We supply integrators who build survey and inspection drones around their own sensors, and they want a ready-to-fly utility quadcopter to hang those sensors under. It needs a forward camera with live video and satellite positioning. We'd sell about 100 a year. Aim for $3,000 each to build, with any tooling paid off by the first year's aircraft.

It should carry 1 kg, with thrust of at least twice the loaded weight, and hover for 0.7 hours without payload. Ready to fly but unladen, keep it under 3 kg. Their sensors clamp to a MIL-STD-1913 rail, stand up to 80 mm tall below it, and take 5 V and a serial port through a four-way JST GH plug. Their chargers stop at 25.2 V; figure on about 1,700 W at full throttle on the nominal pack voltage. The ground stations use 915 MHz telemetry, 2.4 GHz control and 5.8 GHz video, and the spare antennas are all SMA.

Crews work from the back of a van, often with cold hands. With the rotors turning it must stay inside a 1 m square. For transport it goes into a case that measures 610 x 610 x 200 mm inside; propellers, antennas and whatever it stands on may come off for that. Propellers and battery have to change without tools, the payload has to stay on during a battery change, and nobody should be able to put a propeller on the wrong motor. It must stand on a 20° slope and take a 1 m/s landing with payload. The camera's tilt is set before flight, from level to at least 25° up. Dry weather only, up to 35 °C.

# The design

**What the brief fixes**

The heaviest case is 3 kg plus 1 kg, or 39 N. Twice that is 78 N, so I plan for 22 N from each rotor, 88 N in all. At an unladen mass of 2.5 kg, full thrust pulls the 1 kg payload upward with 88 / 3.5 = 25 N, which is the rail's flight load.

**Rotors, arms and battery**

1. **Four 15 inch propellers.** Hover needs about 0.13 N m at 3,800 rpm per rotor, or 52 W at the shaft. Four of them, with motor losses and about 12 W of electronics, draw some 12 A at 21.6 V. Power for a given lift goes roughly with 1 / diameter, so 10 inch propellers would draw about 18 A and need 12.6 Ah for 0.7 hours. At this rotor spacing of 505 mm across and 456 mm fore and aft, 18 inch blades (457 mm) would touch.

2. **Direct-drive 4008 motors, 380 rpm/V.** They give 0.025 N m per ampere: 0.25 N m continuously at 10 A and 0.5 N m at 20 A. At 4 kg each rotor lifts 9.8 N, 45% of full thrust, so it needs about 0.22 N m. Each speed controller channel is rated at 45 A.

3. **Fixed arms.** Folding arms would add four hinges, each with play. They aren't needed: without propellers, legs and antennas the frame is 551 x 502 mm and fits the case.

4. **Carbon tubes, 18 mm outside and 15 mm inside.** A 22 N thrust acts 224 mm beyond the body: 4.9 N m, 17 MPa and 0.28 mm of bend. A 12 mm tube with the same wall would bend nearly four times as far. Stiffness decides, because the rotors shake the arms.

5. **Twelve 21700 cells, six in series and two in parallel.** Six in series gives 25.2 V full. One string holds 5 Ah; hover needs 12 x 0.7 = 8.4 Ah, so there are two. The cells weigh 840 g for 216 Wh. Pouch cells at about 180 Wh/kg would weigh 1.2 kg. Full throttle takes 80 A, within the cells' 90 A and the XT90 plug's 90 A. A 100 A main fuse under the battery's lid carries that too. Without it a dead short could set the aircraft alight: at an assumed 50 mΩ for cells and leads it draws 25.2 / 0.05 = 500 A, five times the fuse's rating.

**Changing things with cold hands**

6. **Push-pin propeller hubs.** A nut on the shaft needs a spanner. Here a seat on the motor has two forked lugs, and a block under the propeller carries two sprung pins. Each pin's 6° taper wedges under its fork. Spin adds to the spring: 1.5 g at 16 mm radius and 7,000 rpm pulls outward with 13 N. Pressing both pins by 3.5 mm brings their 2 mm necks into the forks' 2.3 mm gaps, and the propeller lifts off. The lugs stand 0.6 mm off centre, mirrored between black and red hubs, so a propeller of the wrong hand can't drop on.

7. **Battery under the body, drawn out at the tail.** The roof is taken by the satellite antenna and heat sink. Hanging the payload from the battery would mean removing it at each change, so two hoops of the pack mount pass round the battery and carry the rail. A sprung lever on each flank hooks the battery's rail. A ball plunger holds the right one open, which leaves one hand for the left lever and one for the battery. The left one has no plunger and always springs shut: with a plunger on each, both could be forgotten open, and the battery could slide out in flight. The aircraft's plug floats 1 mm in foam, so the rails carry the battery and the contacts don't.

**Standing, landing and cooling**

8. **Legs splayed 30° under the arms.** The feet stand 303 x 285 mm apart. Even with the mass centre taken as high as the tubes, 200 mm, it tips only at 35°. Legs straight down from the same roots would stand 56 mm from the centre line and tip at about 16°. I estimate the four legs at 43 N/mm together, so 4 kg at 1 m/s gives √(43,000 x 4) = 415 N and about 10 mm of sink. The rail's 97 mm of ground clearance covers that and an 80 mm payload.

9. **An aluminium bridge from the speed controller to the roof's heat sink.** At about 4 K/W and up to 3.5 W in hover, it adds some 14 K. Floor slots and roof vents let air through; the roof vents have foam filters.

**Making 100 a year**

- **Nylon pieces:** sintered PA12. There are 14 shapes; moulds at an assumed $5,000 each would put $700 on every aircraft of the first year. Sintering also allows the battery hoops, tube sockets and hollow legs in one piece each. It asks for play of 0.3 mm a side, brass inserts, and powder holes in the legs.
- **Body:** two shells clamp the tubes with sixteen M3 screws. Each shell stops 0.3 mm short of the middle, so the screws squeeze the tubes. Thrust puts 22 x 260 / 29 = 197 N on an arm's outer pair, which is preloaded to 400 N. Nylon creeps, so the preload left at 35 °C has to be measured; if it nears 197 N, the screws need spring washers.
- **Hubs:** seats and blocks milled, caps turned and milled, all in 6061-T6; pins turned in 420 stainless, hardened and ground.
- **Heat parts:** top plate laser-cut from 5052; sink sawn from a 6063 extrusion and cross-cut; bridge milled from 6061.
- **Payload rail:** 6061 profile with milled slots.
- **Battery links:** laser-cut copper, welded to the cells.
- **Motor sleeves:** turned aluminium. They take the motor screws' preload, which warm nylon would let go.
- **Small pieces:** foam, felt and fish paper laser-cut; lever bushes turned from brass; springs coiled from stainless wire.
- **Power board:** four layers of heavy copper on FR4.
- **Bought:** motors, propellers, tubes, cells, main fuse, radios, camera, antennas, flight and speed controllers.

**Wiring**

Three 18 AWG leads run inside each tube, between keyed plugs at its ends, so a motor comes off without cutting its leads. The video socket alone carries 12 V and alone has three ways; the 5 V modules' wider plugs don't enter it. Leads from the roof to the lower body have service loops, so they are plugged in with the roof raised.

**Assembly and service**

1. Set the inserts; fit the nose with its camera, compass and flow sensor.
2. Solder the speed controller to the power board on the bench and lower both in; add heat bridge, flight controller and radios.
3. Wire the tubes, build the arms, lay them in and plug them in.
4. Fit the pack mount and bring the payload's lead up through the floor.
5. Dress the roof, plug in its leads and close it with the sixteen screws.
6. Add rail, levers and legs.
7. Bond the main fuse into the lid and solder it into the plus lead. Weld the cells, solder the lid's leads to the links, and close the battery.
8. Fit antennas and balanced propellers. The battery goes in last, because it makes the aircraft live.

**Check against the brief**

- Cost: not costed. Mould-free nylon, laser-cut blanks and bought motors serve it. Quotes for 100 aircraft, with labour and any extrusion dies shared among them, must show $3,000 each before release.
- Thrust: to be tested; the planned 22 N a rotor gives 2.2 times the weight at 4 kg. But at 80 A the assumed 50 mΩ leaves 21.6 - 4 = 17.6 V, and 7,000 rpm needs 7,000 / 380 = 18.4 V plus the windings' drop. Measured resistances must show twice the weight at nominal voltage, or the motors' winding must change.
- Hover, 0.7 hours: to be tested; it uses 8.4 of 10 Ah at 2.5 kg. At 2.7 kg it would use 8.4 x 1.08^1.5 = 9.4 Ah, which leaves little reserve; at that mass the nylon pieces other than the body's shells must be lightened.
- Mass under 3 kg: planned at 2.5 kg, though it may come out near 2.7 kg; to be weighed.
- 25.2 V: met. Power: met at about 1,730 W on the nominal 21.6 V.
- Inside 1 m: met, 886 x 837 mm.
- Case: met, 551 x 502 x 144 mm with the battery in.
- Payload rail, its socket and 80 mm of height: met, 97 mm clear.
- Live video, satellite positioning, radio bands and SMA antennas: met.
- Tool-free changes, payload left on, no wrong propeller: met. The push that frees a wedged pin is to be tested with cold hands.
- 20° slope: met, 35°.
- Landing at 1 m/s: to be tested, including the rail, which then sees about 100 N from the payload.
- Camera tilt: met, 0 to 30°.
- 35 °C: to be tested. The motors are open, so dry weather only.

Weak spots:

- On the nylon body I expect the arms to ring at 44 to 52 Hz, below hover at 63 to 80 turns a second, but a weaker mode near 68 Hz falls inside that band. The body may also twist at about 10 Hz. The shells must be stiffened between the arms until a calculation puts the 68 Hz mode above the band, keeps the arms' ringing below it and shows a faster twist. Both then need a vibration test before the controller is tuned.
- The right battery lever, left open, doesn't latch, so it has to be pushed shut by hand before the next battery goes in. If it is forgotten, the left lever holds the battery alone, so before release its hook must pass a pull test alone. Drawing the battery takes both hands, one of them on the left lever, and is to be tested with cold hands.
- A main fuse that opens in flight drops the aircraft. A dead short would drop it anyway, but nothing less may melt the fuse, so before release it must carry 80 A in a hot battery and break a dead short on the bench.

design.py (build123d, millimetres) builds the pieces and their assembly, and ends with product, the parts list, where each made piece names the folder of its shop programs. Its other words: bodies: what moves as one, the first standing still; joins: how the copies of a body hold; joints: a tree, each at 0 in the pose drawn; stops: copies that meet at the end of a range; followers: pushed along until they touch; springs: their two ends; cables: drawn only; order: each copy with the way it comes from, and how far; show: about six seconds of the product at work; bends: pressed aside as the other moves; yearly: how many are made in a year; spec: the ratings, loads, sizes and flows of such a product; drives: what moves each axis; tools: tool points with their payload; balances: it walks, flies, swims or balances. Part 1 of 3:

FILE: design.py
"""The nose points to -x. Airframe heights count from the plane of the arm axes."""

import functools
import math

from build123d import *


# ---------------------------------------------------------------- layout
ARM_Z = 200  # plane of the arm axes above the floor, which leaves about 100 for a payload under the rail
ARM_ANGLE, ARM_ROOT, ARM_REACH = 55, 51.5, 308  # each arm axis leaves the centre line at ARM_ROOT; the rotor stands ARM_REACH along it
CORNERS = [(-1, 1), (-1, -1), (1, -1), (1, 1)]  # front right, front left, rear left, rear right
ROTOR_ANGLES = [7.4, -6.3, -6.6, -2.6]
ROTOR_SENSES = [1, -1, 1, -1]  # 1: anticlockwise from above, black hub; -1: clockwise, red hub
SIDES = (1, -1)
PLAY, FIT_GAP = 0.3, 0.2  # a side: between printed pieces; between a printed piece and a machined or bought one
M3_CLEAR, M2_CLEAR, PILOT_D = 3.4, 2.4, 1.8
INSERT_D, INSERT_L, BOSS_D = 4, 4, 8.4  # M3 heat-set insert and its boss
NUT_AF, NUT_H = 5.5, 4
NUT_POCKET = NUT_AF + 0.1  # a push fit, so that the printed pocket holds a locknut against its running torque

# ---------------------------------------------------------------- body
BODY_X, BODY_Y, BODY_Z = 91, 48, 14.5  # half sizes
BODY_EDGE, WAIST_R, END_R = 1, 26, 16
WALL, ROOF_Z, FLOOR_Z = 3, 10.5, -12.5
SEAM = 0.3  # each shell stops this short of the middle, so that the screws squeeze the tubes
LOBE_START, LOBE_END, LOBE_HALF, LOBE_R = 41, 84, 17.5, 10
CLAMP_SCREWS = [(u, t) for u in (48, 77) for t in (-12, 12)]  # along and across the arm
DECK_Z, POCKET_Z, SATELLITE_Z, DECK_BEVEL, POCKET_BEVEL = 13, 12, 13, 35, 15
DECK = [(48.5, 18.5), (62, 40), (59, 43.3)]  # one quarter of the sunk deck
VENT = [(-48.5, 29.3), (48.5, 29.3), (52, 35.7), (-52, 35.7)]
DECK_DIMPLE = [(50, 41.8), (55, 38.5), (58, 42.6)]
REAR_POCKETS = [[(54.5, 19.5), (77, 19.5), (65.7, 36.5)], [(71.5, 34), (81, 19.5), (86, 19.5), (86, 25)], [(55.5, 16.3), (69, 6), (77.5, 16.3)]]
TAIL_POCKET = [(52, 15), (68, 3.5)]
FRONT_POCKETS = [[(-85, 25), (-81, 21), (-69.5, 21), (-69.5, 35.5)], [(-66.5, 21), (-56, 21), (-66.5, 36)]]
FLANK_RECESSES, FLANK_Z, FLANK_DEPTH = [(-43, -4), (6, 27)], (-12.5, -3), 1.5
LIP_X, LIP_T, LIP_H = 44, 1.4, 2.5
FILTER_SIZE, FILTER_Y = (108, 11, 3), 32.5
NOSE_PORT, NOSE_SCREW = (6, -7, 5), (11.5, -4.5)  # half width, bottom, top; y, z
LEAD_PORT = (-50, -34, 16)  # x from, x to, half width; the pack plug passes it on its leads
LOUVRE_X, LOUVRE_COUNT, LOUVRE_PITCH, LOUVRE_SIZE = 73, 5, 4.5, (2.4, 28)  # air passes between these floor slots and the roof's vents
TAIL_PORT = [(73.5, 3), (77, 10), (84.5, 10)]

# ---------------------------------------------------------------- top plate, heat sink, satellite cover
PLATE_X, PLATE_Y, PLATE_CORNER, PLATE_T = 48, 21, 6, 1.5
PLATE_Z, PLATE_SCREW_X, PLATE_SCREW_HOLE = 11, 43.7, 2.9
HATCH = (-42, 39, 18)  # opening under the plate
SINK_COUNT, SINK_PITCH, SINK_PIN = (11, 13), (3.7, 3.2), (1.7, 1.5)
SINK_BASE, SINK_H = 5, 10
SINK_SIZE = [(n - 1) * pitch + pin for n, pitch, pin in zip(SINK_COUNT, SINK_PITCH, SINK_PIN)]
SINK_HOLE_DEPTH, SINK_TAP_DEPTH = 4.2, 3.5
VIDEO_X, VIDEO_SIZE, VIDEO_H, PAD_T = -6, 29, 7.6, 1.2
VIDEO_HOLES = [(VIDEO_X + 10 * a, 10 * b) for a, b in CORNERS]  # 20 x 20 M2 pattern of video transmitters
COVER_X, COVER_FRONT, COVER_REAR, COVER_Y = -70, -90, -43.5, 21.5
COVER_EAVE, COVER_SEAT, COVER_TOP, COVER_CROWN = 17, 18.5, 26, 12
COVER_SCREWS = [(COVER_X + 0.5 + 15 * a, 15 * b) for a, b in CORNERS]
SATELLITE_SIZE = 22

# ---------------------------------------------------------------- nose and tail
NOSE_Y = 16.5
NOSE_SIDE = [(-BODY_X, 9), (-106, 9), (-109, 11), (-116, 14, 8), (-128, 14, 5), (-135, 7, 4), (-135, -6, 3), (-124, -BODY_Z, 4), (-BODY_X, -BODY_Z)]
CAMERA_X, CAMERA_Z, CAMERA_TILT, CAMERA_RANGE = -123, 5, 15, (0, 30)
CAMERA_SIZE, CAMERA_FRONT, CAMERA_BACK, LENS_D = 19, -9, 8, 14  # micro FPV camera, M2 side screws
HOOD_HALF, HOOD_FRONT, HOOD_BACK, HOOD_HORN = 11, -15, 9.5, 2.5
CHEEK_SEAT = 13.4  # floor of the side screws' counterbores
FLOW_X, FLOW_SCREW_Y, FLOW_EAR = -104, 12.5, 1.5
COMPASS_X, COMPASS_SIZE, NOSE_ROOF = -100, (10, 8, 2), 7  # in the nose, where the pack's leads add under 1 microtesla in hover
BRACKET = [(71, 3), (82, 17), (BODY_X, 17)]  # one half of the antenna bracket
BRACKET_TOP, SKIRT_T, SKIRT_Z, SKIRT_SCREW, SKIRT_SEAT = 23, 3.5, 3, (12, 7.5), 1.8
SMA_D, SMA_PITCH, SMA_HOLE, SMA_AF, SMA_WALL = 6.35, 25.4 / 36, 6.5, 8, 2.5  # SMA bulkhead, 1/4-36 UNS
SMA_NUT_H, SMA_MOUTH, SMA_TIP, SMA_TAIL = 1.7, 2.5, 8, -9
WHIP_ROOT, WHIP_SPLAY, WHIP_RISE, WHIP_L = (86.5, 11.5, 22), 41, 53, 187
STEM_ROOT, STEM_RISE, STEM_BOOT, STEM_BEND, STEM_R = (87, 0, 22.5), 58, 43, 22, 350

# ---------------------------------------------------------------- arms and legs
TUBE_D, TUBE_START, TUBE_L = 18, 43, 236
TUBE_WALL = 1.5
TWIST_HOLES, TWIST_D = (76, 274), 3.1  # along the arm, in the tube's underside
SLEEVE_D, SLEEVE_MOUTH, FLARE_START, FLARE_END, HEAD_HALF = 24, -71, -34, -5, 22.5  # from the rotor axis
MOTOR_Z, PAD_Z = 9, 3.5  # top and underside of the motor pad
LIMITER_D, LIMITER_BORE, LIMITER_FLANGE = 5, 3.2, (6.5, 0.8)  # sleeves take the motor screws' preload through the pad
LIMITER_BED = 0.3  # as its screw is tightened, each flange beds this far into the pad and the sleeve meets the motor, so a thin pad is gripped too
LIMITER_L = MOTOR_Z - PAD_Z - LIMITER_BED
PLUG_WAY_X, PLUG_WAY = 14.5, (6.5, 13)  # slot in the pad that lets the motor's plug through
EAR_SCREWS, EAR_Z, EAR_HALF, EAR_NUT_Y, SLIT = (-62, -50), -14.5, 6, 4, 1.2
TWIST_BOSS_Z = -13.5
HOLDER_L, HOLDER_FLANGE = 12, 2
MR30_SIZE, MR30_PITCH, MR30_NOSE, MR30_TAIL = (11.9, 5.2), 3.5, 6, 10  # MR30 three-pole plug
SLACK_R, SLACK_PITCH, SLACK_TURNS = 4.5, 42, 4  # the leads coil in the tube; pulled straight, they bring a plug's cups out of its holder for soldering
LEG_U, LEG_SCREW_T, LEG_FLANGE, LEG_PILOT, LEG_INSERT_L = 62.5, 12, 6.5, 12, 6  # the legs come off for the case
LEG_SPLAY, LEG_AHEAD, LEG_ROOT, LEG_TIP = 30, 5.5, (29, 14), (15, 13)  # each leans out under its arm and springs in a landing
FOOT_D, FOOT_H, FOOT_SUNK = 10, 3, 1
LEG_L = ARM_Z - BODY_Z - FOOT_H + FOOT_SUNK
FOOT_X = LEG_AHEAD + LEG_L * math.tan(math.radians(LEG_SPLAY))

# ---------------------------------------------------------------- motor, from its mounting face
MOTOR_D, MOTOR_H = 45, 22
BASE_D, BASE_T, BASE_PILOT_D, BASE_PILOT_H = 32, 4, 12, 1.5
BASE_SCREW_R, BASE_VENT_R, BASE_VENT_D = 12.5, 11.5, 6  # four M3 on the usual 25 circle
STATOR_D, STATOR_BORE, STATOR_Z, STATOR_H, SLOTS, POLES = 40, 12, 8, 8, 18, 24
WINDING_END, AIR_GAP = 2.2, 0.3
COLUMN_TOP = STATOR_Z + STATOR_H
SHAFT_D, SHAFT_STUD, SHAFT_COLLAR = 4, 2.5, (7, 1.5)  # the stud centres the hub seat
YOKE_Z, YOKE_BORE, RIM_D, RIM_Z = 6.5, 43, 43.4, 19
SPOKES, SPOKE_W, WINDOW_R, WINDOW_CORNER, RIM_NOTCH = 6, 3.5, (10.5, 18.5), 1.8, (1.6, 2)
COVER_HUB_D, COVER_HUB_Z = 19, 17

# ---------------------------------------------------------------- quick-release hub
HUB_HOLES = [(-6, 0), (6, 0)]  # the 12 mm pattern of flat-root propellers
SEAT_D, SEAT_T, CSK_D, CSK_SUNK, HUB_EDGE = 22, 3, 6.72, 0.2, 0.3
LUG_Y, LUG_SIZE, LUG_H, LUG_PLAY = 7.85, (10, 3.3), 6.5, 0.1
LUG_KEY = 0.6  # the lugs stand off centre, one way on black hubs and the other on red, so a propeller of the wrong hand stays on top of them
FORK_EYE, FORK_GAP, FORK_RISE, FORK_BEARS = 4.5, 2.3, 7, 8  # the eye rises inward to suit the pin's taper; y where its lips bear
FORK_RAMP, FORK_RAMP_H = 30, 1.9  # the tines overhang inward, so a pin that is let go early draws the hub home
LUG_POCKET = LUG_H + 0.3
BLOCK_SIZE, BLOCK_H, BLOCK_BOSS_D, BLOCK_CORNER, BLOCK_BLEND = (15, 33), 11, 19, 1, 5
PIN_BORE, PIN_PLAY, PIN_Z, PIN_HEAD_D, PIN_STROKE = 4.5, 0.04, 3.5, 6, 3.5
PIN_INNER, PIN_OUTER = 3.8, 23  # the pin's ends, from the rotor axis
# Spring and spin drive each pin's taper under the lips of its fork: it locks itself and clamps the block on the seat. The keeper stands 0.7 clear then.
TAPER_ANGLE, TAPER_END, TAPER_END_D, PIN_NECK_D = 6, 8.8, 3.9, 2
SPRING_POCKET_D, SPRING_POCKET_END = 3.3, 7.9
KEEPER_Y, KEEPER_D, KEEPER_CBORE, KEEPER_DEPTH = 11, 2, 5, 2.25
SPIGOT_D, SPIGOT_HOLE_DEPTH, CAP_SCREW_D, CAP_TAP_DEPTH = 4, 2, 2.5, 7
CAP_D, CAP_T, CAP_HOLE, CAP_CBORE, CAP_CBORE_DEPTH, CAP_DIMPLE = 19.5, 2.5, 2.9, 5, 1.5, 4
HUB_SPRING = dict(wire=0.4, outer=3.1, active_coils=16, free_length=20.3, fitted_length=2 * SPRING_POCKET_END)  # 3.2 N latched, 5.7 N with one pin in and 8.2 N with both

# ---------------------------------------------------------------- propeller, 15 x 5 inch
PROP_PITCH, PROP_ROOT_T, PROP_HOLE = 127, 4, 3
ROOT_R, TIP_R, ROOT_PAD = 14, 190.5, (16, 20.2)  # the flat pad on the root: radius of its ends, width
# even stations from root to tip: leading edge, trailing edge, thickness, height of the leading edge, share of the full twist, share of the root's square section
STATIONS = [(10.5, -10.5, 3.4, 1.7, 0, 1), (11.3, -11.4, 3.4, 2.1, 0.18, 0.6), (12.2, -14.4, 3.4, 2.6, 0.53, 0.2), (13.2, -18.2, 3.3, 2.9, 0.82, 0.03),
            (14, -20.7, 3.1, 2.9, 0.96, 0), (14.5, -21.5, 3, 2.8, 1, 0), (14.6, -21.3, 2.9, 2.7, 1, 0), (14.6, -20.5, 2.7, 2.6, 1, 0), (14.4, -19.2, 2.6, 2.5, 1, 0),
            (14.2, -17.6, 2.4, 2.4, 1, 0), (13.9, -15.8, 2.3, 2.3, 1, 0), (13.6, -13.8, 2.1, 2.2, 1, 0), (13.2, -11.6, 2, 2.1, 1, 0), (12.8, -9.5, 1.8, 2, 1, 0),
            (12.2, -7.6, 1.6, 1.9, 1, 0), (11.4, -5.7, 1.4, 1.8, 1, 0), (10.4, -3.8, 1.2, 1.7, 1, 0)]
BLADE = [(ROOT_R + (TIP_R - ROOT_R) * k / (len(STATIONS) - 1), *station) for k, station in enumerate(STATIONS)]
TIP_TRIM = [(165, 14.5), (186, 10, 9), (TIP_R + 0.2, -6), (200, -6), (200, 20), (165, 20)]  # sweeps the tip's leading corner back
AEROFOIL = [(0, 0.5), (0.1, 0.85), (0.28, 1), (0.5, 0.88), (0.75, 0.56), (1, 0)]  # along the chord, share of the thickness
TRAILING_T, CAMBER = 0.8, 0.035

# ---------------------------------------------------------------- electronics
BOARD_Z, BOARD_T = -9, 1.6
BOARD = [(-58, 36, 3), (0, 36, 2), (0, 23, 2), (54, 23, 3)]  # one half of the power board
STACK_X, STACK_PITCH, STACK_SEAT, SPACER_H, DAMPER_LIP = 33, 30.5, -11.7, 2, 1.2  # 30.5 x 30.5 M3 flight stack
STACK_HOLES = [(STACK_X + a * STACK_PITCH / 2, b * STACK_PITCH / 2) for a, b in CORNERS]
BOARD_HOLES, BOARD_HOLE_D = [(-53, 31), (-53, -31)], 3.2
ESC_SIZE, ESC_PAD_YS, FC_SIZE = (43, 44), (20.5, 16.5, 12.5), 36
INLET_X, OUTLET_X, POWER_HOLE_D = -44, 14.5, 3.3
SOCKETS = {"controller A": (-7.75, -24), "controller B": (-10.25, 24), "receiver": (-6.5, -32), "radio": (-6.5, 32), "video": (-24, 32), "satellite": (-40, 32), "flow": (-40, -32)}
RADIO_X, RADIO_Y, RADIO_SIZE, RADIO_SCREW, RADIO_T = 21, 35, (32, 16), 13, 1
RADIO_SCREWS = [(RADIO_X + a * RADIO_SCREW, b * RADIO_Y) for a, b in CORNERS]
LOOP_R, LOOP_DROP = 6, 1.4  # each lead from the roof to the lower body has a service loop, so it is plugged in with the roof raised
# The heat bridge lies on the speed controller's transistors and rises to the top plate under the sink: about 4 K a watt, for 2.5 to 3.5 W in hover.
BRIDGE_HALF, BRIDGE_FOOT, BRIDGE_LIFT, BRIDGE_T, BRIDGE_BLEND = 18, 5.5, 1.5, 2, 3.5
RISER_X, RISER_HALF, FET_H = (-24, -19), 10, 1  # from the middle of the stack
BRIDGE_PAD_X, BRIDGE_PAD_HALF = (-21.5, 11.5), 12  # covers the transistors and the ends of the supply posts
ESC_Z = BOARD_Z + BOARD_T + SPACER_H
BRIDGE_Z = ESC_Z + BOARD_T
BRIDGE_H = PLATE_Z - PAD_T - BRIDGE_Z
FC_Z = BRIDGE_Z + BRIDGE_LIFT + BRIDGE_T + DAMPER_LIP

# ---------------------------------------------------------------- pack, its mount and the flank levers
TRAY_X, TRAY_Y, TRAY_T, EAR_T = 61, 41, 2, 3
TRAY_SCREWS = [(x, side * 44.2) for x in (-52, 54) for side in SIDES]
RAIL_Y, RAIL_X, RAIL_T, LEDGE_T = (30, 33, 38), (-58, 66), 4, 3  # neck inside, neck outside, lip
RAIL_LEAD, RAIL_NOSE = (6, 2.5), (-72, 4.5)  # length and width of the lead-ins; the necks run on to the front screws and lean in
RAIL_TOP = -BODY_Z - TRAY_T - 2 * PLAY
LEDGE_TOP = RAIL_TOP - RAIL_T
RAIL_PAD, RAIL_PAD_SUNK = (20, 5, 2), 1  # felt that presses the rails down on the ledges
RAIL_PADS = [(x, side * 34) for x in (-42, 44) for side in SIDES]
XT90_SIZE, XT90_PITCH, XT90_NOSE, XT90_X, XT90_Z = (21, 10), 11, 9.7, -5, -23.6  # XT90 connector and its mating face
XT90_PLUG_L, XT90_SOCKET_L, XT90_CUP, XT90_FLANGE = 20, 11, 6, (30, 2.5)
PLUG_FLOAT, PLUG_END_FLOAT = 1, 0.4  # the plug follows the pack, so that only the rails carry it
CUSHION_X, CUSHION_T, CUSHION_WALL, HOLDER_WALL = -17, 10, 2.4, 1.5  # foam collar that centres the plug
PACK_X, PACK_Y, PACK_R, PACK_WALL, LID_Z, LID_T = 75, 39, 6, 2, -36, 3
LID_SCREWS = [(69.5 * a, 21 * b) for a, b in CORNERS]
CELL_D, CELL_L, CELL_BAY, CELL_PITCH, LAYER_PITCH = 21.5, 70.2, 21.7, 21.8, 23.5  # 21700 cells
LINK_T, LINK_W, LINK_TAB, SADDLE_Y, PAPER_T = 0.3, 15, 9, 30, 0.3
FOAM_SIZE = (124, 60, 3)  # foam, adhesive on both faces, between the layers; the lid squeezes it by a third and so clamps the cells in their saddles
LID_ROOM = (62, 27.5, RAIL_TOP - 1.6)  # the lid's room for the leads and the protection board: tail end, half width, roof
BALANCE_AT, GUARD_SIZE, BALANCE_SOCKET = (32.7, -19.5), (41, 15), (20, 5.8, 7)  # protection board; its 7-way JST XH socket looks up through the lid
GUARD_Z = RAIL_TOP - 0.5 - BALANCE_SOCKET[2]
FUSE_X, FUSE_BOARD, FUSE_SIZE, FUSE_POST = 33, (26, 12), (12, 10, 5), (5, 6, 5.5)  # main fuse, in the straight run of the plus lead under the lid
CELL_XS = [(k - 2.5) * CELL_PITCH for k in range(6)]
CELL_ZS = [LID_Z - 1.4 - CELL_D / 2 - k * LAYER_PITCH for k in range(2)]
CELL_MIDDLE = sum(CELL_ZS) / 2
# Each balance lead: where it starts on its link, the side of the pack, the valley between two upper cells that it follows, its lane there, its pin.
# They stand in the order of the JST XH balance socket: the pack's minus, then one pair of cells higher at each pin.
BALANCE_LEADS = [(2 * CELL_PITCH + 1.2, CELL_ZS[1], 1, 2, 1, 3), (CELL_PITCH, CELL_ZS[1], -1, 1, 0, 2), (15, CELL_ZS[1], 1, 1, 1, 1), (-30, CELL_MIDDLE, -1, 1, -1, 0),
                 (12, CELL_ZS[0], 1, 1, -1, -1), (29, CELL_ZS[0], -1, 1, 1, -2), (36, CELL_ZS[0], 1, 2, -1, -3)]
TAP_HOLE = 3  # the paper's holes, through which they are soldered
FERRULE_X, FERRULE_ZS, FERRULE_L = CELL_XS[-1] + LINK_W / 2 + LINK_TAB - 2.7, (CELL_ZS[0] - 4.5, CELL_ZS[1]), 5  # the pack leads' ferrules
PACK_BOTTOM = CELL_ZS[1] - CELL_D / 2 - 1 - PACK_WALL
HOOP_X, HOOP_W, HOOP_Y, HOOP_T = 35, 14, (PACK_Y + 1, 46), 8  # two hoops of the mount pass round the pack and carry the payload rail
HOOP_Z = PACK_BOTTOM - 1.5 - HOOP_T
PAYLOAD_Z = HOOP_Z + 1
PAYLOAD_L, PAYLOAD_H, PAYLOAD_SLOTS, PAYLOAD_SLOT, PAYLOAD_PITCH = 105, 9.3, 10, (5.3, 3), 10  # MIL-STD-1913 rail
PAYLOAD_SECTION = [(7.8, 0), (7.8, -3.2), (10.6, -6), (10.6, -6.6), (7.9, -PAYLOAD_H)]  # one half
PAYLOAD_SCREWS, PAYLOAD_SEAT, PAYLOAD_CBORE = [(side * HOOP_X, 0) for side in SIDES], 4, 6.2
PAYLOAD_DUCT, PAYLOAD_SOCKET = (-HOOP_X, 43), (9, 4.3, 6)  # the payload's lead runs down inside a hoop to a JST GH socket
DUCT_SIZE = (6, 3.4, 0.5)  # passes the lead's four-way JST SH plug, 5 x 2.8, on its way up to the flight controller
LEVER_PIVOT, LEVER_TOP, LEVER_SWING, BUSH_D, BUSH_PLAY, WASHER_T = (36.5, 56), -9, 17, 5, 0.4, 0.5
LEVER = [(-8, 58.5, 1), (-7, 52), (-2.5, BODY_Y), (4, BODY_Y), (14, 50), (27, 50.8), (29, 49), (38.5, 49), (40.5, 56), (37.5, 60.5, 1)]
GUARD = [(41, BODY_Y + PLAY), (45.5, BODY_Y + PLAY), (45.5, 55), (41.5, 56)]
GUARD_TOP, GUARD_PIN_AT, GUARD_PIN = LEVER_TOP - 2, (43.3, 52.3), (2.5, 14)
HOOK = [(-6, 51), (-3.7, 38), (-2, 34.6), (0, 34.6), (7, 39), (11, 51)]  # its front face is struck round the pivot
NOTCH = [(-4.9, 39), (-2.4, 34), (0.3, 34), (8.4, 39)]
LEVER_ARM, LEVER_SPRING_Y = (33.2, 40.4, 41.6), 44.7  # x from, x to, y of its tip
LEVER_SPRING = dict(wire=0.7, outer=4.4, active_coils=16, free_length=26, fitted_length=20)  # 16 N, which is 4 N at the lever's nose
# The pack's rail lifts a lever by 6 degrees, and it springs back. Lifted all the way, the right one's hook passes a ball plunger, which holds it open until it is pushed shut.
# The left one has no plunger and always springs shut, so one hook holds the pack even if the other is forgotten.
DETENT_SIDE, DETENT_AT, DETENT_SIZE, DETENT_BALL, DETENT_STROKE = 1, (1.5, 45), (6, 7), 5, 1.6  # bonded in from below, flush with its boss
DETENT_GROOVE, DETENT_WAY = [(-3, 0), (-3, 1.7), (3.7, 1.7), (6.7, 0)], -67  # under the hook, from the ball toward the ridge that it climbs
LEVER_Z, LEVER_ARM_TOP = LEDGE_TOP + PLAY, -BODY_Z - 0.5
LEVER_SPRING_Z = LEVER_ARM_TOP - LEVER_SPRING["outer"] / 2

ADD, CUT = Mode.ADD, Mode.SUBTRACT


# ---------------------------------------------------------------- places and sketches
def arm_frame(sx, sy):
    """x along the arm from where its axis meets the centre line."""
    return Location((sx * ARM_ROOT, 0, 0), (0, 0, sy * (ARM_ANGLE if sx > 0 else 180 - ARM_ANGLE)))


def on_arm(u, t, sx=1, sy=1):
    """The point u along an arm and t across it."""
    p = (arm_frame(sx, sy) * Pos(u, t)).position
    return p.X, p.Y


def around(r, count, start=0):
    return [(r * math.cos(a), r * math.sin(a)) for a in (math.radians(start + 360 * k / count) for k in range(count))]


def turned_by(x, y, degrees):
    c, s = math.cos(math.radians(degrees)), math.sin(math.radians(degrees))
    return x * c - y * s, x * s + y * c


def flipped(points, sx=1, sy=1):
    return [(sx * p[0], sy * p[1], *p[2:]) for p in points]


def both_sides(half):
    return half + flipped(half, sy=-1)[::-1]


def four_quarters(quarter):
    return both_sides(quarter + flipped(quarter, sx=-1)[::-1])


def octagon(half, corner, x=0):
    return [(x + u, v) for u, v in four_quarters([(half, half - corner), (half - corner, half)])]


def pointing(at, way):
    """Places a part with its z axis along way."""
    return Plane(origin=at, z_dir=way).location


def outline(points):
    """A face through (x, y) or (x, y, corner radius)."""
    if sum(a[0] * b[1] - a[1] * b[0] for a, b in zip(points, points[1:] + points[:1])) < 0:
        points = points[::-1]
    with BuildSketch() as sketch:
        Polygon(*[p[:2] for p in points], align=None)
        for x, y, radius in (p for p in points if len(p) == 3):
            fillet(sketch.vertices().sort_by_distance((x, y, 0))[0], radius)
    return sketch.sketch


def rounded(width, height, radius):
    with BuildSketch() as sketch:
        RectangleRounded(width, height, radius)
    return sketch.sketch


def slot(length, width):
    with BuildSketch() as sketch:
        SlotOverall(length, width)
    return sketch.sketch


def hexagon(across_flats):
    return outline(around(across_flats / math.sqrt(3), 6))


# ---------------------------------------------------------------- features, added to the piece being built
def prism(sketch, start, end, mode=ADD, plane=Plane.XY):
    """Extrudes a sketch, or an outline's points, between two offsets of a plane."""
    sketch = outline(sketch) if isinstance(sketch, list) else sketch
    extrude(plane.offset(start) * sketch, amount=end - start, dir=plane.z_dir, mode=mode)


def hollow(points, top, floor, bevel):
    """A pocket whose walls lean in by that angle."""
    extrude(Plane.XY.offset(top) * outline(points), amount=top - floor, dir=(0, 0, -1), taper=bevel, mode=CUT)


def block(xs, ys, zs, mode=ADD):
    with Locations((min(xs), min(ys), min(zs))):
        Box(abs(xs[1] - xs[0]), abs(ys[1] - ys[0]), abs(zs[1] - zs[0]), align=Align.MIN, mode=mode)


def posts(points, d, start, end, mode=ADD, plane=Plane.XY):
    """Cylinders at the points of a plane, between two offsets of it."""
    with Locations(*[plane.location * Pos(x, y, (start + end) / 2) for x, y in points]):
        Cylinder(d / 2, abs(end - start), mode=mode)


def holes(points, d, start, end, plane=Plane.XY):
    posts(points, d, start, end, CUT, plane)


def spin(profile, mode=ADD):
    """Revolves (radius, z) or (radius, z, corner radius) about z."""
    revolve(Plane.XZ * outline(profile), Axis.Z, mode=mode)


CENTRE = [(0, 0)]
ALONG_X = Plane.YZ  # points are (y, z), offsets are x
ALONG_Y = Plane.XZ  # points are (x, z), offsets are -y


# ---------------------------------------------------------------- body
@functools.cache
def body_outline():
    c, s = math.cos(math.radians(ARM_ANGLE)), math.sin(math.radians(ARM_ANGLE))
    at_end = on_arm((BODY_X - ARM_ROOT - LOBE_HALF * s) / c, -LOBE_HALF)
    at_waist = on_arm((BODY_Y - LOBE_HALF * c) / s, LOBE_HALF)
    return outline(four_quarters([(*at_end, END_R), (*on_arm(LOBE_END, -LOBE_HALF), LOBE_R), (*on_arm(LOBE_END, LOBE_HALF), LOBE_R), (*at_waist, WAIST_R)]))


def bay_outline():
    """The electronics bay, between the walls and the four solid lobes."""
    c, s = math.cos(math.radians(ARM_ANGLE)), math.sin(math.radians(ARM_ANGLE))
    x, y = BODY_X - WALL, BODY_Y - WALL
    return four_quarters([(x, (LOBE_START - (x - ARM_ROOT) * c) / s), (ARM_ROOT + (LOBE_START - y * s) / c, y)])


def plate_outline(margin=0):
    x, y = PLATE_X + margin, PLATE_Y + margin
    return four_quarters([(x, y - PLATE_CORNER), (x - PLATE_CORNER, y)])


def tube_clamps():
    """Each lobe's tube seat and its four screw holes."""
    for corner in CORNERS:
        holes(CENTRE, TUBE_D, LOBE_START - 1, LOBE_END + 1, Plane(arm_frame(*corner) * ALONG_X.location))
    holes([on_arm(u, t, *corner) for corner in CORNERS for u, t in CLAMP_SCREWS], M3_CLEAR, -BODY_Z, BODY_Z)


def make_upper_body():
    skirt_x = BODY_X - SKIRT_T
    skirt_screws = [(side * SKIRT_SCREW[0], SKIRT_SCREW[1]) for side in SIDES]
    with BuildPart() as shell:
        prism(body_outline(), SEAM, BODY_Z)
        chamfer(shell.edges().group_by(Axis.Z)[-1], BODY_EDGE)
        prism(bay_outline(), 0, ROOF_Z, CUT)
        # ledge and bosses under the roof
        prism(plate_outline(2.5), PLATE_Z - 2, ROOF_Z)
        posts([(PLATE_SCREW_X, 0)], 7.5, PLATE_Z - 5, ROOF_Z)
        posts(COVER_SCREWS, BOSS_D, BODY_Z - 6.5, ROOF_Z)
        block((skirt_x - 2.5, BODY_X - WALL), (-19.5, 19.5), (SEAM, ROOF_Z))
        posts(skirt_screws, BOSS_D, skirt_x - 6.5, skirt_x, plane=ALONG_X)
        # sunk deck, vents and the ribs' pockets
        hollow(four_quarters(DECK), BODY_Z, DECK_Z, DECK_BEVEL)
        for side in SIDES:
            prism(flipped(VENT, sy=side), ROOF_Z, BODY_Z, CUT)
            for pocket in REAR_POCKETS + FRONT_POCKETS:
                hollow(flipped(pocket, sy=side), BODY_Z, POCKET_Z, POCKET_BEVEL)
        hollow(both_sides(TAIL_POCKET), BODY_Z, DECK_Z, DECK_BEVEL)
        for corner in CORNERS:
            prism(flipped(DECK_DIMPLE, *corner), DECK_Z - 1.2, DECK_Z, CUT)
        # recess of the top plate, with a nail notch on each side
        prism(plate_outline(PLAY), PLATE_Z, BODY_Z, CUT)
        prism(four_quarters([(15, PLATE_Y), (13, PLATE_Y + 2)]), PLATE_Z + 0.5, BODY_Z, CUT)
        block(HATCH[:2], (-HATCH[2], HATCH[2]), (0, BODY_Z), CUT)
        holes([(PLATE_SCREW_X, 0)], 3.5, PLATE_Z - 5, PLATE_Z)
        # bed of the satellite module and its cable port
        prism(Pos(COVER_X, 0) * rounded(SATELLITE_SIZE + 2 * PLAY, SATELLITE_SIZE + 2 * PLAY, 0.5), SATELLITE_Z, BODY_Z, CUT)
        prism(Pos(COVER_X + 4, 0) * rounded(8, 11, 2), ROOF_Z, BODY_Z, CUT)
        holes(COVER_SCREWS, INSERT_D, BODY_Z - 5.3, BODY_Z)
        # seats of the antenna bracket and the camera housing
        block((skirt_x, BODY_X), (-BRACKET[-1][1] - PLAY, BRACKET[-1][1] + PLAY), (SKIRT_Z - PLAY, BODY_Z), CUT)
        holes(skirt_screws, INSERT_D, skirt_x - 5.3, skirt_x, ALONG_X)
        prism(both_sides(TAIL_PORT), ROOF_Z, BODY_Z, CUT)
        block((-BODY_X, -BODY_X + WALL), (-NOSE_PORT[0], NOSE_PORT[0]), NOSE_PORT[1:], CUT)
        tube_clamps()
    return shell.part


def make_lower_body():
    inside = BODY_Y - WALL
    with BuildPart() as shell:
        prism(body_outline(), -BODY_Z, -SEAM)
        chamfer(shell.edges().group_by(Axis.Z)[0], BODY_EDGE)
        prism(bay_outline(), FLOOR_Z, 0, CUT)
        # lips that locate the upper body, and the flank recesses with their sloping sills
        for side in SIDES:
            lip = [(inside, -4), (inside, -SEAM), (inside - PLAY, -SEAM), (inside - PLAY, LIP_H - 0.6), (inside - PLAY - 0.5, LIP_H), (inside - PLAY - LIP_T, LIP_H), (inside - PLAY - LIP_T, -2)]
            prism(flipped(lip, sx=side), -LIP_X, LIP_X, plane=ALONG_X)
            sill = [(BODY_Y, FLANK_Z[0]), (BODY_Y, FLANK_Z[1]), (BODY_Y - FLANK_DEPTH, FLANK_Z[1] - FLANK_DEPTH), (BODY_Y - FLANK_DEPTH, FLANK_Z[0] + FLANK_DEPTH)]
            for x0, x1 in FLANK_RECESSES:
                prism(flipped(sill, sx=side), x0, x1, CUT, ALONG_X)
        # floor ribs, and bosses for the boards and the pack mount
        for x in (-24, 0):
            block((x - 1, x + 1), (-inside, inside), (FLOOR_Z, FLOOR_Z + 2))
        posts(STACK_HOLES + BOARD_HOLES, BOSS_D, FLOOR_Z, BOARD_Z)
        holes(BOARD_HOLES, INSERT_D, BOARD_Z - 4.5, BOARD_Z)
        holes(STACK_HOLES, M3_CLEAR, STACK_SEAT, BOARD_Z)
        holes(STACK_HOLES, 6.2, -BODY_Z, STACK_SEAT)
        posts(RADIO_SCREWS, 6, FLOOR_Z, BOARD_Z)
        holes(RADIO_SCREWS, 3, BOARD_Z - 4.3, BOARD_Z)
        posts([(x, math.copysign(abs(y) - 0.6, y)) for x, y in TRAY_SCREWS], BOSS_D, FLOOR_Z, -BODY_Z + 7.5)
        holes(TRAY_SCREWS, INSERT_D, -BODY_Z, -BODY_Z + 6)
        # air slots, and ports for the pack's leads, the payload's lead and the nose cables
        with Locations(*[(end * LOUVRE_X, 0, FLOOR_Z) for end in SIDES]), GridLocations(LOUVRE_PITCH, 1, LOUVRE_COUNT, 1):
            Box(*LOUVRE_SIZE, 2 * (BODY_Z + FLOOR_Z), mode=CUT)
        prism(Pos(*PAYLOAD_DUCT) * rounded(*DUCT_SIZE), -BODY_Z, FLOOR_Z, CUT)
        prism(Pos(sum(LEAD_PORT[:2]) / 2, 0) * rounded(LEAD_PORT[1] - LEAD_PORT[0], 2 * LEAD_PORT[2], 3), -BODY_Z, FLOOR_Z, CUT)
        block((-BODY_X, -BODY_X + WALL), (-NOSE_PORT[0], NOSE_PORT[0]), NOSE_PORT[1:], CUT)
        holes([(side * NOSE_SCREW[0], NOSE_SCREW[1]) for side in SIDES], M3_CLEAR, -BODY_X, -BODY_X + WALL, ALONG_X)
        # under each lobe: nut pockets, the anti-twist screw and the leg's seat
        tube_clamps()
        for corner in CORNERS:
            lobe = Plane(arm_frame(*corner))
            for u, t in CLAMP_SCREWS:
                prism(Pos(u, t) * hexagon(NUT_POCKET), -BODY_Z, -BODY_Z + NUT_H, CUT, lobe)
            holes([(TWIST_HOLES[0], 0)], INSERT_D, -BODY_Z, 0, lobe)
            holes([(LEG_U, side * LEG_SCREW_T) for side in SIDES], INSERT_D, -BODY_Z, -BODY_Z + LEG_INSERT_L + 1.5, lobe)
            holes([(LEG_U, 0)], LEG_PILOT + 2 * PLAY, -BODY_Z, -BODY_Z + 1.8, lobe)
    return shell.part


def filter_outline():
    return rounded(*FILTER_SIZE[:2], 2)


def make_vent_filter():
    with BuildPart() as foam:
        prism(filter_outline(), 0, FILTER_SIZE[2])
    return foam.part


def make_top_plate():
    with BuildPart() as plate:
        prism(plate_outline(), 0, PLATE_T)
        holes(VIDEO_HOLES, M2_CLEAR, 0, PLATE_T)
        holes([(PLATE_SCREW_X, 0)], PLATE_SCREW_HOLE, 0, PLATE_T)
    return plate.part


def sink_section():
    """The extrusion: a base with a fin for each row of pins."""
    fins = []
    for k in range(SINK_COUNT[1]):
        y = -SINK_SIZE[1] / 2 + k * SINK_PITCH[1]
        fins += [(y, SINK_BASE), (y, SINK_H), (y + SINK_PIN[1], SINK_H), (y + SINK_PIN[1], SINK_BASE)]
    return [(-SINK_SIZE[1] / 2, 0), *fins[1:-1], (SINK_SIZE[1] / 2, 0)]


def make_heat_sink():
    with BuildPart() as sink:
        prism(sink_section(), -SINK_SIZE[0] / 2, SINK_SIZE[0] / 2, plane=ALONG_X)
        with Locations((0, 0, SINK_H)), GridLocations(SINK_PITCH[0], 1, SINK_COUNT[0] - 1, 1):
            Box(SINK_PITCH[0] - SINK_PIN[0], SINK_SIZE[1] + 2, 2 * (SINK_H - SINK_BASE), mode=CUT)
        holes(VIDEO_HOLES, 1.6, 0, SINK_HOLE_DEPTH)
        holes(VIDEO_HOLES, 2, 0, SINK_TAP_DEPTH)  # M2
    return sink.part


def make_satellite_cover():
    base = both_sides([(COVER_REAR, COVER_Y - 5), (COVER_REAR - 5, COVER_Y), (COVER_FRONT + 2, COVER_Y), (COVER_FRONT, COVER_Y - 2)])
    scoop_floor, scoop_top = both_sides([(-3.8, 2), (-1.5, 4), (13, 6)]), both_sides([(-8.5, 4), (-4, 7.5), (13, 9.5)])
    with BuildPart() as cover:
        prism(base, BODY_Z, COVER_EAVE)
        loft([Pos(0, 0, COVER_EAVE) * outline(base), Pos(0, 0, COVER_TOP) * outline(octagon(COVER_CROWN, 7, COVER_X))], ruled=True)
        for (x, y), (a, b) in zip(COVER_SCREWS, CORNERS):
            diagonal = Pos(x, y) * Rot(0, 0, math.degrees(math.atan2(b, a)))
            loft([diagonal * Pos(0, 0, COVER_SEAT) * outline(scoop_floor), diagonal * Pos(0, 0, COVER_TOP + 1) * outline(scoop_top)], ruled=True, mode=CUT)
        holes(COVER_SCREWS, M3_CLEAR, BODY_Z, COVER_TOP)
        # room for the module, and the lip that holds the front of the top plate down
        prism(octagon(12, 0.5, COVER_X), BODY_Z, COVER_EAVE - 0.5, CUT)
        loft([Pos(0, 0, COVER_EAVE - 0.5) * outline(octagon(13.5, 7.5, COVER_X)), Pos(0, 0, COVER_TOP - 2) * outline(octagon(10.5, 6, COVER_X))], ruled=True, mode=CUT)
        block((-PLATE_X + 0.5, COVER_REAR), (-14, 14), (PLATE_Z + PLATE_T, BODY_Z))
    return cover.part


# ---------------------------------------------------------------- nose and tail
def make_camera_housing():
    slot_half = HOOD_HALF + PLAY
    level_stop = CAMERA_Z - HOOD_HALF
    swing, tilt = math.hypot(HOOD_BACK, HOOD_HALF) + PLAY, math.radians(CAMERA_RANGE[1])
    back, crest = CAMERA_X + swing, CAMERA_X - HOOD_HALF * math.tan(tilt / 2)
    raised_stop = [(crest, level_stop), (crest + (swing - HOOD_HALF) / math.tan(tilt), CAMERA_Z - swing)]
    pivot = [(CAMERA_X, CAMERA_Z)]
    screws = [(side * NOSE_SCREW[0], NOSE_SCREW[1]) for side in SIDES]
    with BuildPart() as housing:
        prism(NOSE_SIDE, -NOSE_Y, NOSE_Y, plane=ALONG_Y)
        chamfer([e for side in (0, -1) for e in housing.edges().group_by(Axis.Y)[side] if e.center().X < -BODY_X - 0.1], 1.2)
        # the camera's slot; the hood's underside lies flat on the level floor at one end of the tilt, and on the ramp at the other
        prism([(back, 20), (-140, 20), (-140, level_stop), *raised_stop, (back, CAMERA_Z - swing)], -slot_half, slot_half, CUT, ALONG_Y)
        for side in SIDES:
            posts(pivot, 10, side * HOOD_HALF, side * slot_half, plane=ALONG_Y)  # friction pad
            holes(pivot, 5.4, side * CHEEK_SEAT, side * NOSE_Y, ALONG_Y)
        holes(pivot, 2.2, -NOSE_Y, NOSE_Y, ALONG_Y)
        # hollow spigot, cable room, and the holes for inserts and the flow sensor
        block((-BODY_X, -BODY_X + WALL), (-NOSE_PORT[0] + PLAY, NOSE_PORT[0] - PLAY), (NOSE_PORT[1] + PLAY, NOSE_PORT[2] - PLAY))
        block((back + 2, -BODY_X - 2), (-7.5, 7.5), (FLOOR_Z, NOSE_ROOF), CUT)
        block((back - 1, -BODY_X + WALL), (-4.4, 4.4), (NOSE_PORT[1] + 1.6, NOSE_PORT[2] - 1.6), CUT)
        block((FLOW_X - 2, FLOW_X + 4), (-4.4, 4.4), (-BODY_Z, FLOOR_Z), CUT)
        holes(screws, INSERT_D, -BODY_X - 6, -BODY_X, ALONG_X)
        holes([(FLOW_X, side * FLOW_SCREW_Y) for side in SIDES], PILOT_D, -BODY_Z, -BODY_Z + 6)
    return housing.part


def make_camera_hood():
    half = CAMERA_SIZE / 2 + FIT_GAP
    with BuildPart() as hood:
        block((HOOD_FRONT, HOOD_BACK), (-HOOD_HALF, HOOD_HALF), (-HOOD_HALF, HOOD_HALF))
        chamfer(hood.edges().filter_by(Axis.X).group_by(Axis.Z)[-1], 1)
        visor = both_sides([(HOOD_FRONT + 1, HOOD_HALF - 1), (HOOD_FRONT - 1, HOOD_HALF - 2), (HOOD_FRONT - 4, 3, 8)])
        prism(visor, half, HOOD_HALF)
        horn = [(HOOD_FRONT, -HOOD_HALF), (HOOD_FRONT - HOOD_HORN, HOOD_HORN - HOOD_HALF, 1), (HOOD_FRONT - HOOD_HORN, 0, 3), (HOOD_FRONT, HOOD_HALF - 3)]
        for side in SIDES:
            prism(horn, side * half, side * HOOD_HALF, plane=ALONG_Y)
        block((HOOD_FRONT - 1, CAMERA_FRONT - 1.5), (-half, half), (-half, half), CUT)
        block((CAMERA_FRONT, HOOD_BACK), (-half, half), (-half, half), CUT)
        holes(CENTRE, LENS_D + 2 * PLAY, HOOD_FRONT, 0, ALONG_X)
        holes(CENTRE, 2.2, -HOOD_HALF, HOOD_HALF, ALONG_Y)
    return hood.part


def antenna_frames():
    """The three bulkheads, z pointing out: right whip, left whip, video antenna."""
    whips = [Pos(WHIP_ROOT[0], side * WHIP_ROOT[1], WHIP_ROOT[2]) * Rot(0, 0, side * WHIP_SPLAY) * Rot(0, 90 - WHIP_RISE, 0) for side in SIDES]
    return whips + [Pos(*STEM_ROOT) * Rot(0, 90 - STEM_RISE, 0)]


def make_antenna_bracket():
    skirt_x, half = BODY_X - SKIRT_T, BRACKET[-1][1]
    crown = both_sides([(73, 2.5), (82.5, 14.5), (86, 14.5)])
    screws = [(side * SKIRT_SCREW[0], SKIRT_SCREW[1]) for side in SIDES]
    with BuildPart() as bracket:
        prism(both_sides(BRACKET), BODY_Z, BODY_Z + 2)
        loft([Pos(0, 0, BODY_Z + 2) * outline(both_sides(BRACKET)), Pos(0, 0, BRACKET_TOP + 3) * outline(crown)], ruled=True)
        for frame in antenna_frames():
            posts(CENTRE, 12.4, -11, 0, plane=Plane(frame))
        block((60, 100), (-30, 30), (0, BODY_Z), CUT)
        block((skirt_x, BODY_X), (-half, half), (SKIRT_Z, BODY_Z))
        for frame in antenna_frames():
            holes(CENTRE, 13, 0, 12, Plane(frame))
            holes(CENTRE, SMA_HOLE, -SMA_WALL, 0, Plane(frame))
            prism(hexagon(SMA_AF + PLAY), -20, -SMA_WALL, CUT, Plane(frame))  # keeps the jack from turning
        prism(both_sides([(76, 3), (80, 8), (85, 8)]), BODY_Z, BODY_Z + 3, CUT)
        holes(screws, M3_CLEAR, skirt_x, BODY_X, ALONG_X)
        holes(screws, 6.2, skirt_x + SKIRT_SEAT, BODY_X, ALONG_X)
    return bracket.part


# ---------------------------------------------------------------- arms and legs
def make_arm_tube():
    with BuildPart() as tube:
        posts(CENTRE, TUBE_D, 0, TUBE_L, plane=ALONG_X)
        holes(CENTRE, TUBE_D - 2 * TUBE_WALL, 0, TUBE_L, ALONG_X)
        holes([(u - TUBE_START, 0) for u in TWIST_HOLES], TWIST_D, -TUBE_D, 0)
    return tube.part


MOTOR_SCREWS = around(BASE_SCREW_R, 4, 45)

def make_motor_mount():
    tube_end, twist = TUBE_START + TUBE_L - ARM_REACH, [(TWIST_HOLES[1] - ARM_REACH, 0)]
    ear_screws, slit_end = [(x, EAR_Z) for x in EAR_SCREWS], EAR_SCREWS[1] + 9
    # x, width, bottom, corner radius; the top is level with the sleeve's
    rows = [(SLEEVE_MOUTH, SLEEVE_D, -SLEEVE_D / 2, 10.5), (FLARE_START, SLEEVE_D, -SLEEVE_D / 2, 10.5), (FLARE_END, 2 * HEAD_HALF, -10, 5), (HEAD_HALF + 2, 2 * HEAD_HALF, -4, 5)]
    with BuildPart() as mount:
        loft([ALONG_X.offset(x) * Pos(0, (SLEEVE_D / 2 + bottom) / 2) * rounded(width, SLEEVE_D / 2 - bottom, radius) for x, width, bottom, radius in rows], ruled=True)
        nose = outline([(HEAD_HALF - 4, -14), (40, -14), (40, 14), (HEAD_HALF + 0.5, 14), (HEAD_HALF + 0.5, -1)])
        revolve(Rot(0, 0, -85) * (Plane.XZ * nose), Axis.Z, 170, mode=CUT)
        # clamp ears and the anti-twist boss
        prism([(EAR_SCREWS[0] - 7, -8), (EAR_SCREWS[0] - 4.5, EAR_Z - 4.7, 3), (EAR_SCREWS[1] + 4.5, EAR_Z - 4.7, 3), (EAR_SCREWS[1] + 7, -8)], -EAR_HALF, EAR_HALF, plane=ALONG_Y)
        posts(twist, BOSS_D, TWIST_BOSS_Z, -8)
        # tube socket with its lead-in, and the way of the leads
        holes(CENTRE, TUBE_D, SLEEVE_MOUTH, tube_end, ALONG_X)
        chamfer(mount.edges().filter_by(GeomType.CIRCLE).filter_by(lambda e: abs(e.radius - TUBE_D / 2) < 0.01).sort_by(Axis.X)[0], 0.6)
        holes(CENTRE, TUBE_D + 2 * FIT_GAP, slit_end, tube_end + HOLDER_FLANGE + FIT_GAP, ALONG_X)
        block((tube_end + HOLDER_FLANGE, -10), (-8.5, 8.5), (-SLEEVE_D, PAD_Z), CUT)  # room for fingers at the motor's plug
        block((SLEEVE_MOUTH, slit_end), (-SLIT / 2, SLIT / 2), (-25, 0), CUT)
        holes(ear_screws, M3_CLEAR, -EAR_HALF, EAR_HALF, ALONG_Y)
        for x, z in ear_screws:
            prism(Pos(x, z) * hexagon(NUT_POCKET), EAR_NUT_Y, EAR_HALF + 0.01, CUT, ALONG_Y)
        holes(twist, INSERT_D, TWIST_BOSS_Z, 0)
        # motor pad, hollow underneath
        holes(CENTRE, MOTOR_D + 2.4, MOTOR_Z, SLEEVE_D)
        holes(CENTRE, 35, -SLEEVE_D, PAD_Z)
        holes(CENTRE, BASE_PILOT_D + 2 * FIT_GAP, PAD_Z, MOTOR_Z)
        holes(MOTOR_SCREWS, LIMITER_D + FIT_GAP, PAD_Z, MOTOR_Z)
        holes(around(BASE_VENT_R, 4)[1:], BASE_VENT_D, PAD_Z, MOTOR_Z)
        prism(Pos(PLUG_WAY_X, 0) * rounded(*PLUG_WAY, 2.5), -SLEEVE_D, MOTOR_Z, CUT)
    return mount.part


def limiter_outside():
    """From the end that meets the motor down to the flange's underside."""
    r, length, (flange_d, flange_t) = LIMITER_D / 2, LIMITER_L, LIMITER_FLANGE
    return [(r - 0.3, length), (r, length - 0.3), (r, 0), (flange_d / 2, 0), (flange_d / 2, -flange_t)]


def make_motor_sleeve():
    with BuildPart() as sleeve:
        spin([(LIMITER_BORE / 2, LIMITER_L), *limiter_outside(), (LIMITER_BORE / 2, -LIMITER_FLANGE[1])])
    return sleeve.part


def make_plug_holder():
    bore, end = TUBE_D / 2 - TUBE_WALL - FIT_GAP, HOLDER_L + 1.2
    with BuildPart() as holder:
        spin([(0, 0), (TUBE_D / 2 - PLAY, 0), (TUBE_D / 2 - PLAY, HOLDER_FLANGE), (bore, HOLDER_FLANGE), (bore, end - 0.8), (bore - 0.8, end), (0, end)])
        prism(rounded(MR30_SIZE[0] + 2 * FIT_GAP, MR30_SIZE[1] + 2 * FIT_GAP, 2), 0, HOLDER_L, CUT)
        prism(slot(10, 3.2), HOLDER_L, end, CUT)  # the plug stops on the rim of this window
    return holder.part


def make_leg():
    """Built along its own length; flange and sole are level once it leans."""
    level = Plane(Rot(0, LEG_SPLAY, 0))

    def section(depth, wall):
        share = depth / LEG_L
        length, width = (root + (tip - root) * share - 2 * wall for root, tip in zip(LEG_ROOT, LEG_TIP))
        return level.location * Pos(LEG_AHEAD + (FOOT_X - LEG_AHEAD) * share, 0, -depth) * rounded(length, width, 6 - wall)

    with BuildPart() as leg:
        prism(Rot(0, 0, 90) * slot(2 * LEG_SCREW_T + 10, 10), -LEG_FLANGE, 0, plane=level)
        loft([section(0, 0), section(LEG_L, 0)])
        pilot = outline([(0, 0), (LEG_PILOT / 2, 0), (LEG_PILOT / 2, 1), (LEG_PILOT / 2 - 0.5, 1.5), (0, 1.5)])
        revolve(level.location * (Plane.XZ * pilot), Axis(level.origin, level.z_dir))
        loft([section(LEG_FLANGE, 2), section(LEG_L - 3.5, 1.5)], mode=CUT)
        holes([(0, side * LEG_SCREW_T) for side in SIDES], M3_CLEAR, -LEG_FLANGE, 0, level)
        holes([(TWIST_HOLES[0] - LEG_U, 0)], 6.6, -2.2, 0, level)  # clears the head of the anti-twist screw
        holes([(FOOT_X, 0)], FOOT_D + PLAY, -LEG_L, -LEG_L + FOOT_SUNK, level)
        # the powder comes out at both ends
        holes([(1, 0)], 6, -LEG_FLANGE - 1, 2, level)
        holes([(FOOT_X - 1, 0)], 4, -LEG_L, -LEG_L + 5, level)
    return leg.part


# ---------------------------------------------------------------- quick-release hub
def lug_outline(side, sense, play=0):
    return Pos(side * sense * LUG_KEY, side * LUG_Y) * slot(LUG_SIZE[0] + play, LUG_SIZE[1] + play)


def taper_radius(y):
    return TAPER_END_D / 2 + (TAPER_END - y) * math.tan(math.radians(TAPER_ANGLE))


def fork_eye(side):
    """On the eye's axis, z pointing inward. It lies a little under the pin's, so that the taper bears on the two lips of the gap."""
    pin_lip, eye_lip = (math.sqrt(r * r - FORK_GAP ** 2 / 4) for r in (taper_radius(FORK_BEARS), FORK_EYE / 2))
    rise = math.radians(FORK_RISE)
    return Plane(origin=(0, side * FORK_BEARS, SEAT_T + PIN_Z + pin_lip - eye_lip / math.cos(rise)), x_dir=(1, 0, 0), z_dir=(0, -side * math.cos(rise), math.sin(rise)))


RAMP_FOOT = (LUG_Y - LUG_SIZE[1] / 2 + FORK_RAMP_H * math.tan(math.radians(FORK_RAMP)), SEAT_T + LUG_H - FORK_RAMP_H)


def hub_seat(sense):
    top = SEAT_T + LUG_H
    ramp = [RAMP_FOOT, (LUG_Y - LUG_SIZE[1] / 2, top)]
    with BuildPart() as seat:
        posts(CENTRE, SEAT_D, 0, SEAT_T)
        for side in SIDES:
            prism(lug_outline(side, sense), SEAT_T, top)
        chamfer(seat.edges().group_by(Axis.Z)[-1], HUB_EDGE)
        # each lug is a fork: its eye holds the pin's taper, its gap lets the pin's neck through
        for side in SIDES:
            holes(CENTRE, FORK_EYE, -LUG_SIZE[1], LUG_SIZE[1], fork_eye(side))
        block((-FORK_GAP / 2, FORK_GAP / 2), (-SEAT_D, SEAT_D), (SEAT_T + PIN_Z, top), CUT)
        prism(ramp + flipped(ramp, sx=-1)[::-1], -SEAT_D, SEAT_D, CUT, ALONG_X)
        holes(CENTRE, SHAFT_D, 0, SEAT_T)
        with Locations(*[(x, y, SEAT_T) for x, y in HUB_HOLES]):
            CounterSinkHole(M3_CLEAR / 2, CSK_D / 2 + CSK_SUNK, counter_sink_angle=90)
    return seat.part


def make_black_hub_seat():
    return hub_seat(1)


def make_red_hub_seat():
    return hub_seat(-1)


@functools.cache
def block_outline():
    with BuildSketch() as plan:
        RectangleRounded(*BLOCK_SIZE, BLOCK_CORNER)
        Circle(BLOCK_BOSS_D / 2)
        fillet(plan.vertices().filter_by(lambda v: abs(v.Y) < BLOCK_BOSS_D / 2 and abs(abs(v.X) - BLOCK_SIZE[0] / 2) < 0.01), BLOCK_BLEND)
    return plan.sketch


KEEPERS = [(0, side * KEEPER_Y) for side in SIDES]


def hub_block(sense):
    with BuildPart() as hub:
        prism(block_outline(), 0, BLOCK_H)
        chamfer(hub.edges().group_by(Axis.Z)[-1], HUB_EDGE)
        for side in SIDES:
            prism(lug_outline(side, sense, LUG_PLAY), 0, LUG_POCKET, CUT)
        holes([(0, PIN_Z)], PIN_BORE, -BLOCK_SIZE[1], BLOCK_SIZE[1], ALONG_Y)
        holes(KEEPERS, KEEPER_CBORE, BLOCK_H - KEEPER_DEPTH, BLOCK_H)
        holes(KEEPERS, KEEPER_D, PIN_Z, BLOCK_H)  # M2
        holes(CENTRE, SPIGOT_D, BLOCK_H - SPIGOT_HOLE_DEPTH, BLOCK_H)
        holes(HUB_HOLES, CAP_SCREW_D - 0.45, 0, BLOCK_H)
        holes(HUB_HOLES, CAP_SCREW_D, BLOCK_H - CAP_TAP_DEPTH, BLOCK_H)  # M2.5
    return hub.part


def make_black_hub_block():
    return hub_block(1)


def make_red_hub_block():
    return hub_block(-1)


def pin_outside(stock=0):
    """From the spring end to the button, without taper and neck."""
    r, head, length = (PIN_BORE - PIN_PLAY) / 2 + stock, PIN_HEAD_D / 2, PIN_OUTER - PIN_INNER
    return [(r - 0.2, 0), (r, 0.2), (r, length - 1.6), (head, length - 0.7), (head, length - 0.2), (head - 0.2, length)]


def pin_waist():
    """The taper, its 45 degree lead-in, the neck, and the shoulder that meets the keeper when the pin is pressed."""
    r, end, neck = (PIN_BORE - PIN_PLAY) / 2, TAPER_END_D / 2, PIN_NECK_D / 2
    start, shoulder = TAPER_END - (r - end) / math.tan(math.radians(TAPER_ANGLE)), KEEPER_Y + KEEPER_D / 2 + PIN_STROKE
    return [(radius, y - PIN_INNER) for radius, y in ((r, start), (end, TAPER_END), (neck, TAPER_END + end - neck), (neck, shoulder), (r, shoulder))]


def make_hub_pin():
    outside = pin_outside()
    with BuildPart() as pin:
        spin([(0, 0), *outside[:2], *pin_waist(), *outside[2:], (0, PIN_OUTER - PIN_INNER)])
        holes(CENTRE, SPRING_POCKET_D, 0, SPRING_POCKET_END - PIN_INNER)
    return pin.part


def cap_outside():
    """From the end of the spigot, which centres the propeller on the block, to the top."""
    spigot, end, r = SPIGOT_D / 2 - 0.03, -PROP_ROOT_T - SPIGOT_HOLE_DEPTH + 0.5, CAP_D / 2
    return [(spigot - 0.3, end), (spigot, end + 0.3), (spigot, 0), (r, 0), (r, CAP_T - 0.8), (r - 0.8, CAP_T)]


def make_hub_cap():
    with BuildPart() as cap:
        spin([(0, cap_outside()[0][1]), *cap_outside(), (CAP_DIMPLE / 2, CAP_T), (0, CAP_T - CAP_DIMPLE / 2 * math.tan(math.radians(30)))])
        with Locations(*[(x, y, CAP_T) for x, y in HUB_HOLES]):
            CounterBoreHole(CAP_HOLE / 2, CAP_CBORE / 2, CAP_CBORE_DEPTH)
    return cap.part


def coil_spring(sizes):
    with BuildPart() as spring:
        posts(CENTRE, sizes["outer"], 0, sizes["fitted_length"])
        holes(CENTRE, sizes["outer"] - 2 * sizes["wire"], 0, sizes["fitted_length"])
    return spring.part


def make_hub_spring():
    return coil_spring(HUB_SPRING)


# ---------------------------------------------------------------- bought: propellers
def camber_point(row, share, sense):
    """The point of a blade section's mean line, a share of the chord behind the leading edge."""
    radius, lead, trail, _, height, twist, root = row
    chord, inside = lead - trail, min(max(share, 0), 1)
    fall = twist * PROP_PITCH / (2 * math.pi * radius) * chord * share
    return Vector(radius, sense * (lead - share * chord), height - fall + (1 - root) * CAMBER * chord * 4 * inside * (1 - inside))


def blade_section(row, sense):
    _, lead, trail, thick, _, _, root = row
    nose, tail = (0.6 * root + (1 - root) * 0.22 * thick) / (lead - trail), (0.6 * root + (1 - root) * 0.25) / (lead - trail)
    upper, lower = [], []
    for along, share in AEROFOIL:
        middle = camber_point(row, nose + along * (1 - nose - tail), sense)
        half = Vector(0, 0, (root * thick + (1 - root) * (TRAILING_T + share * (thick - TRAILING_T))) / 2)
        upper.append(middle + half)
        lower.append(middle - half)
    steps = [along for along, _ in AEROFOIL]
    return Face(Wire([Edge.make_spline(upper, parameters=steps), Edge.make_spline([upper[-1], camber_point(row, 1, sense), lower[-1]], parameters=[0, 0.5, 1]),
                      Edge.make_spline(lower, parameters=steps), Edge.make_spline([lower[0], camber_point(row, 0, sense), upper[0]], parameters=[0, 0.5, 1])]))
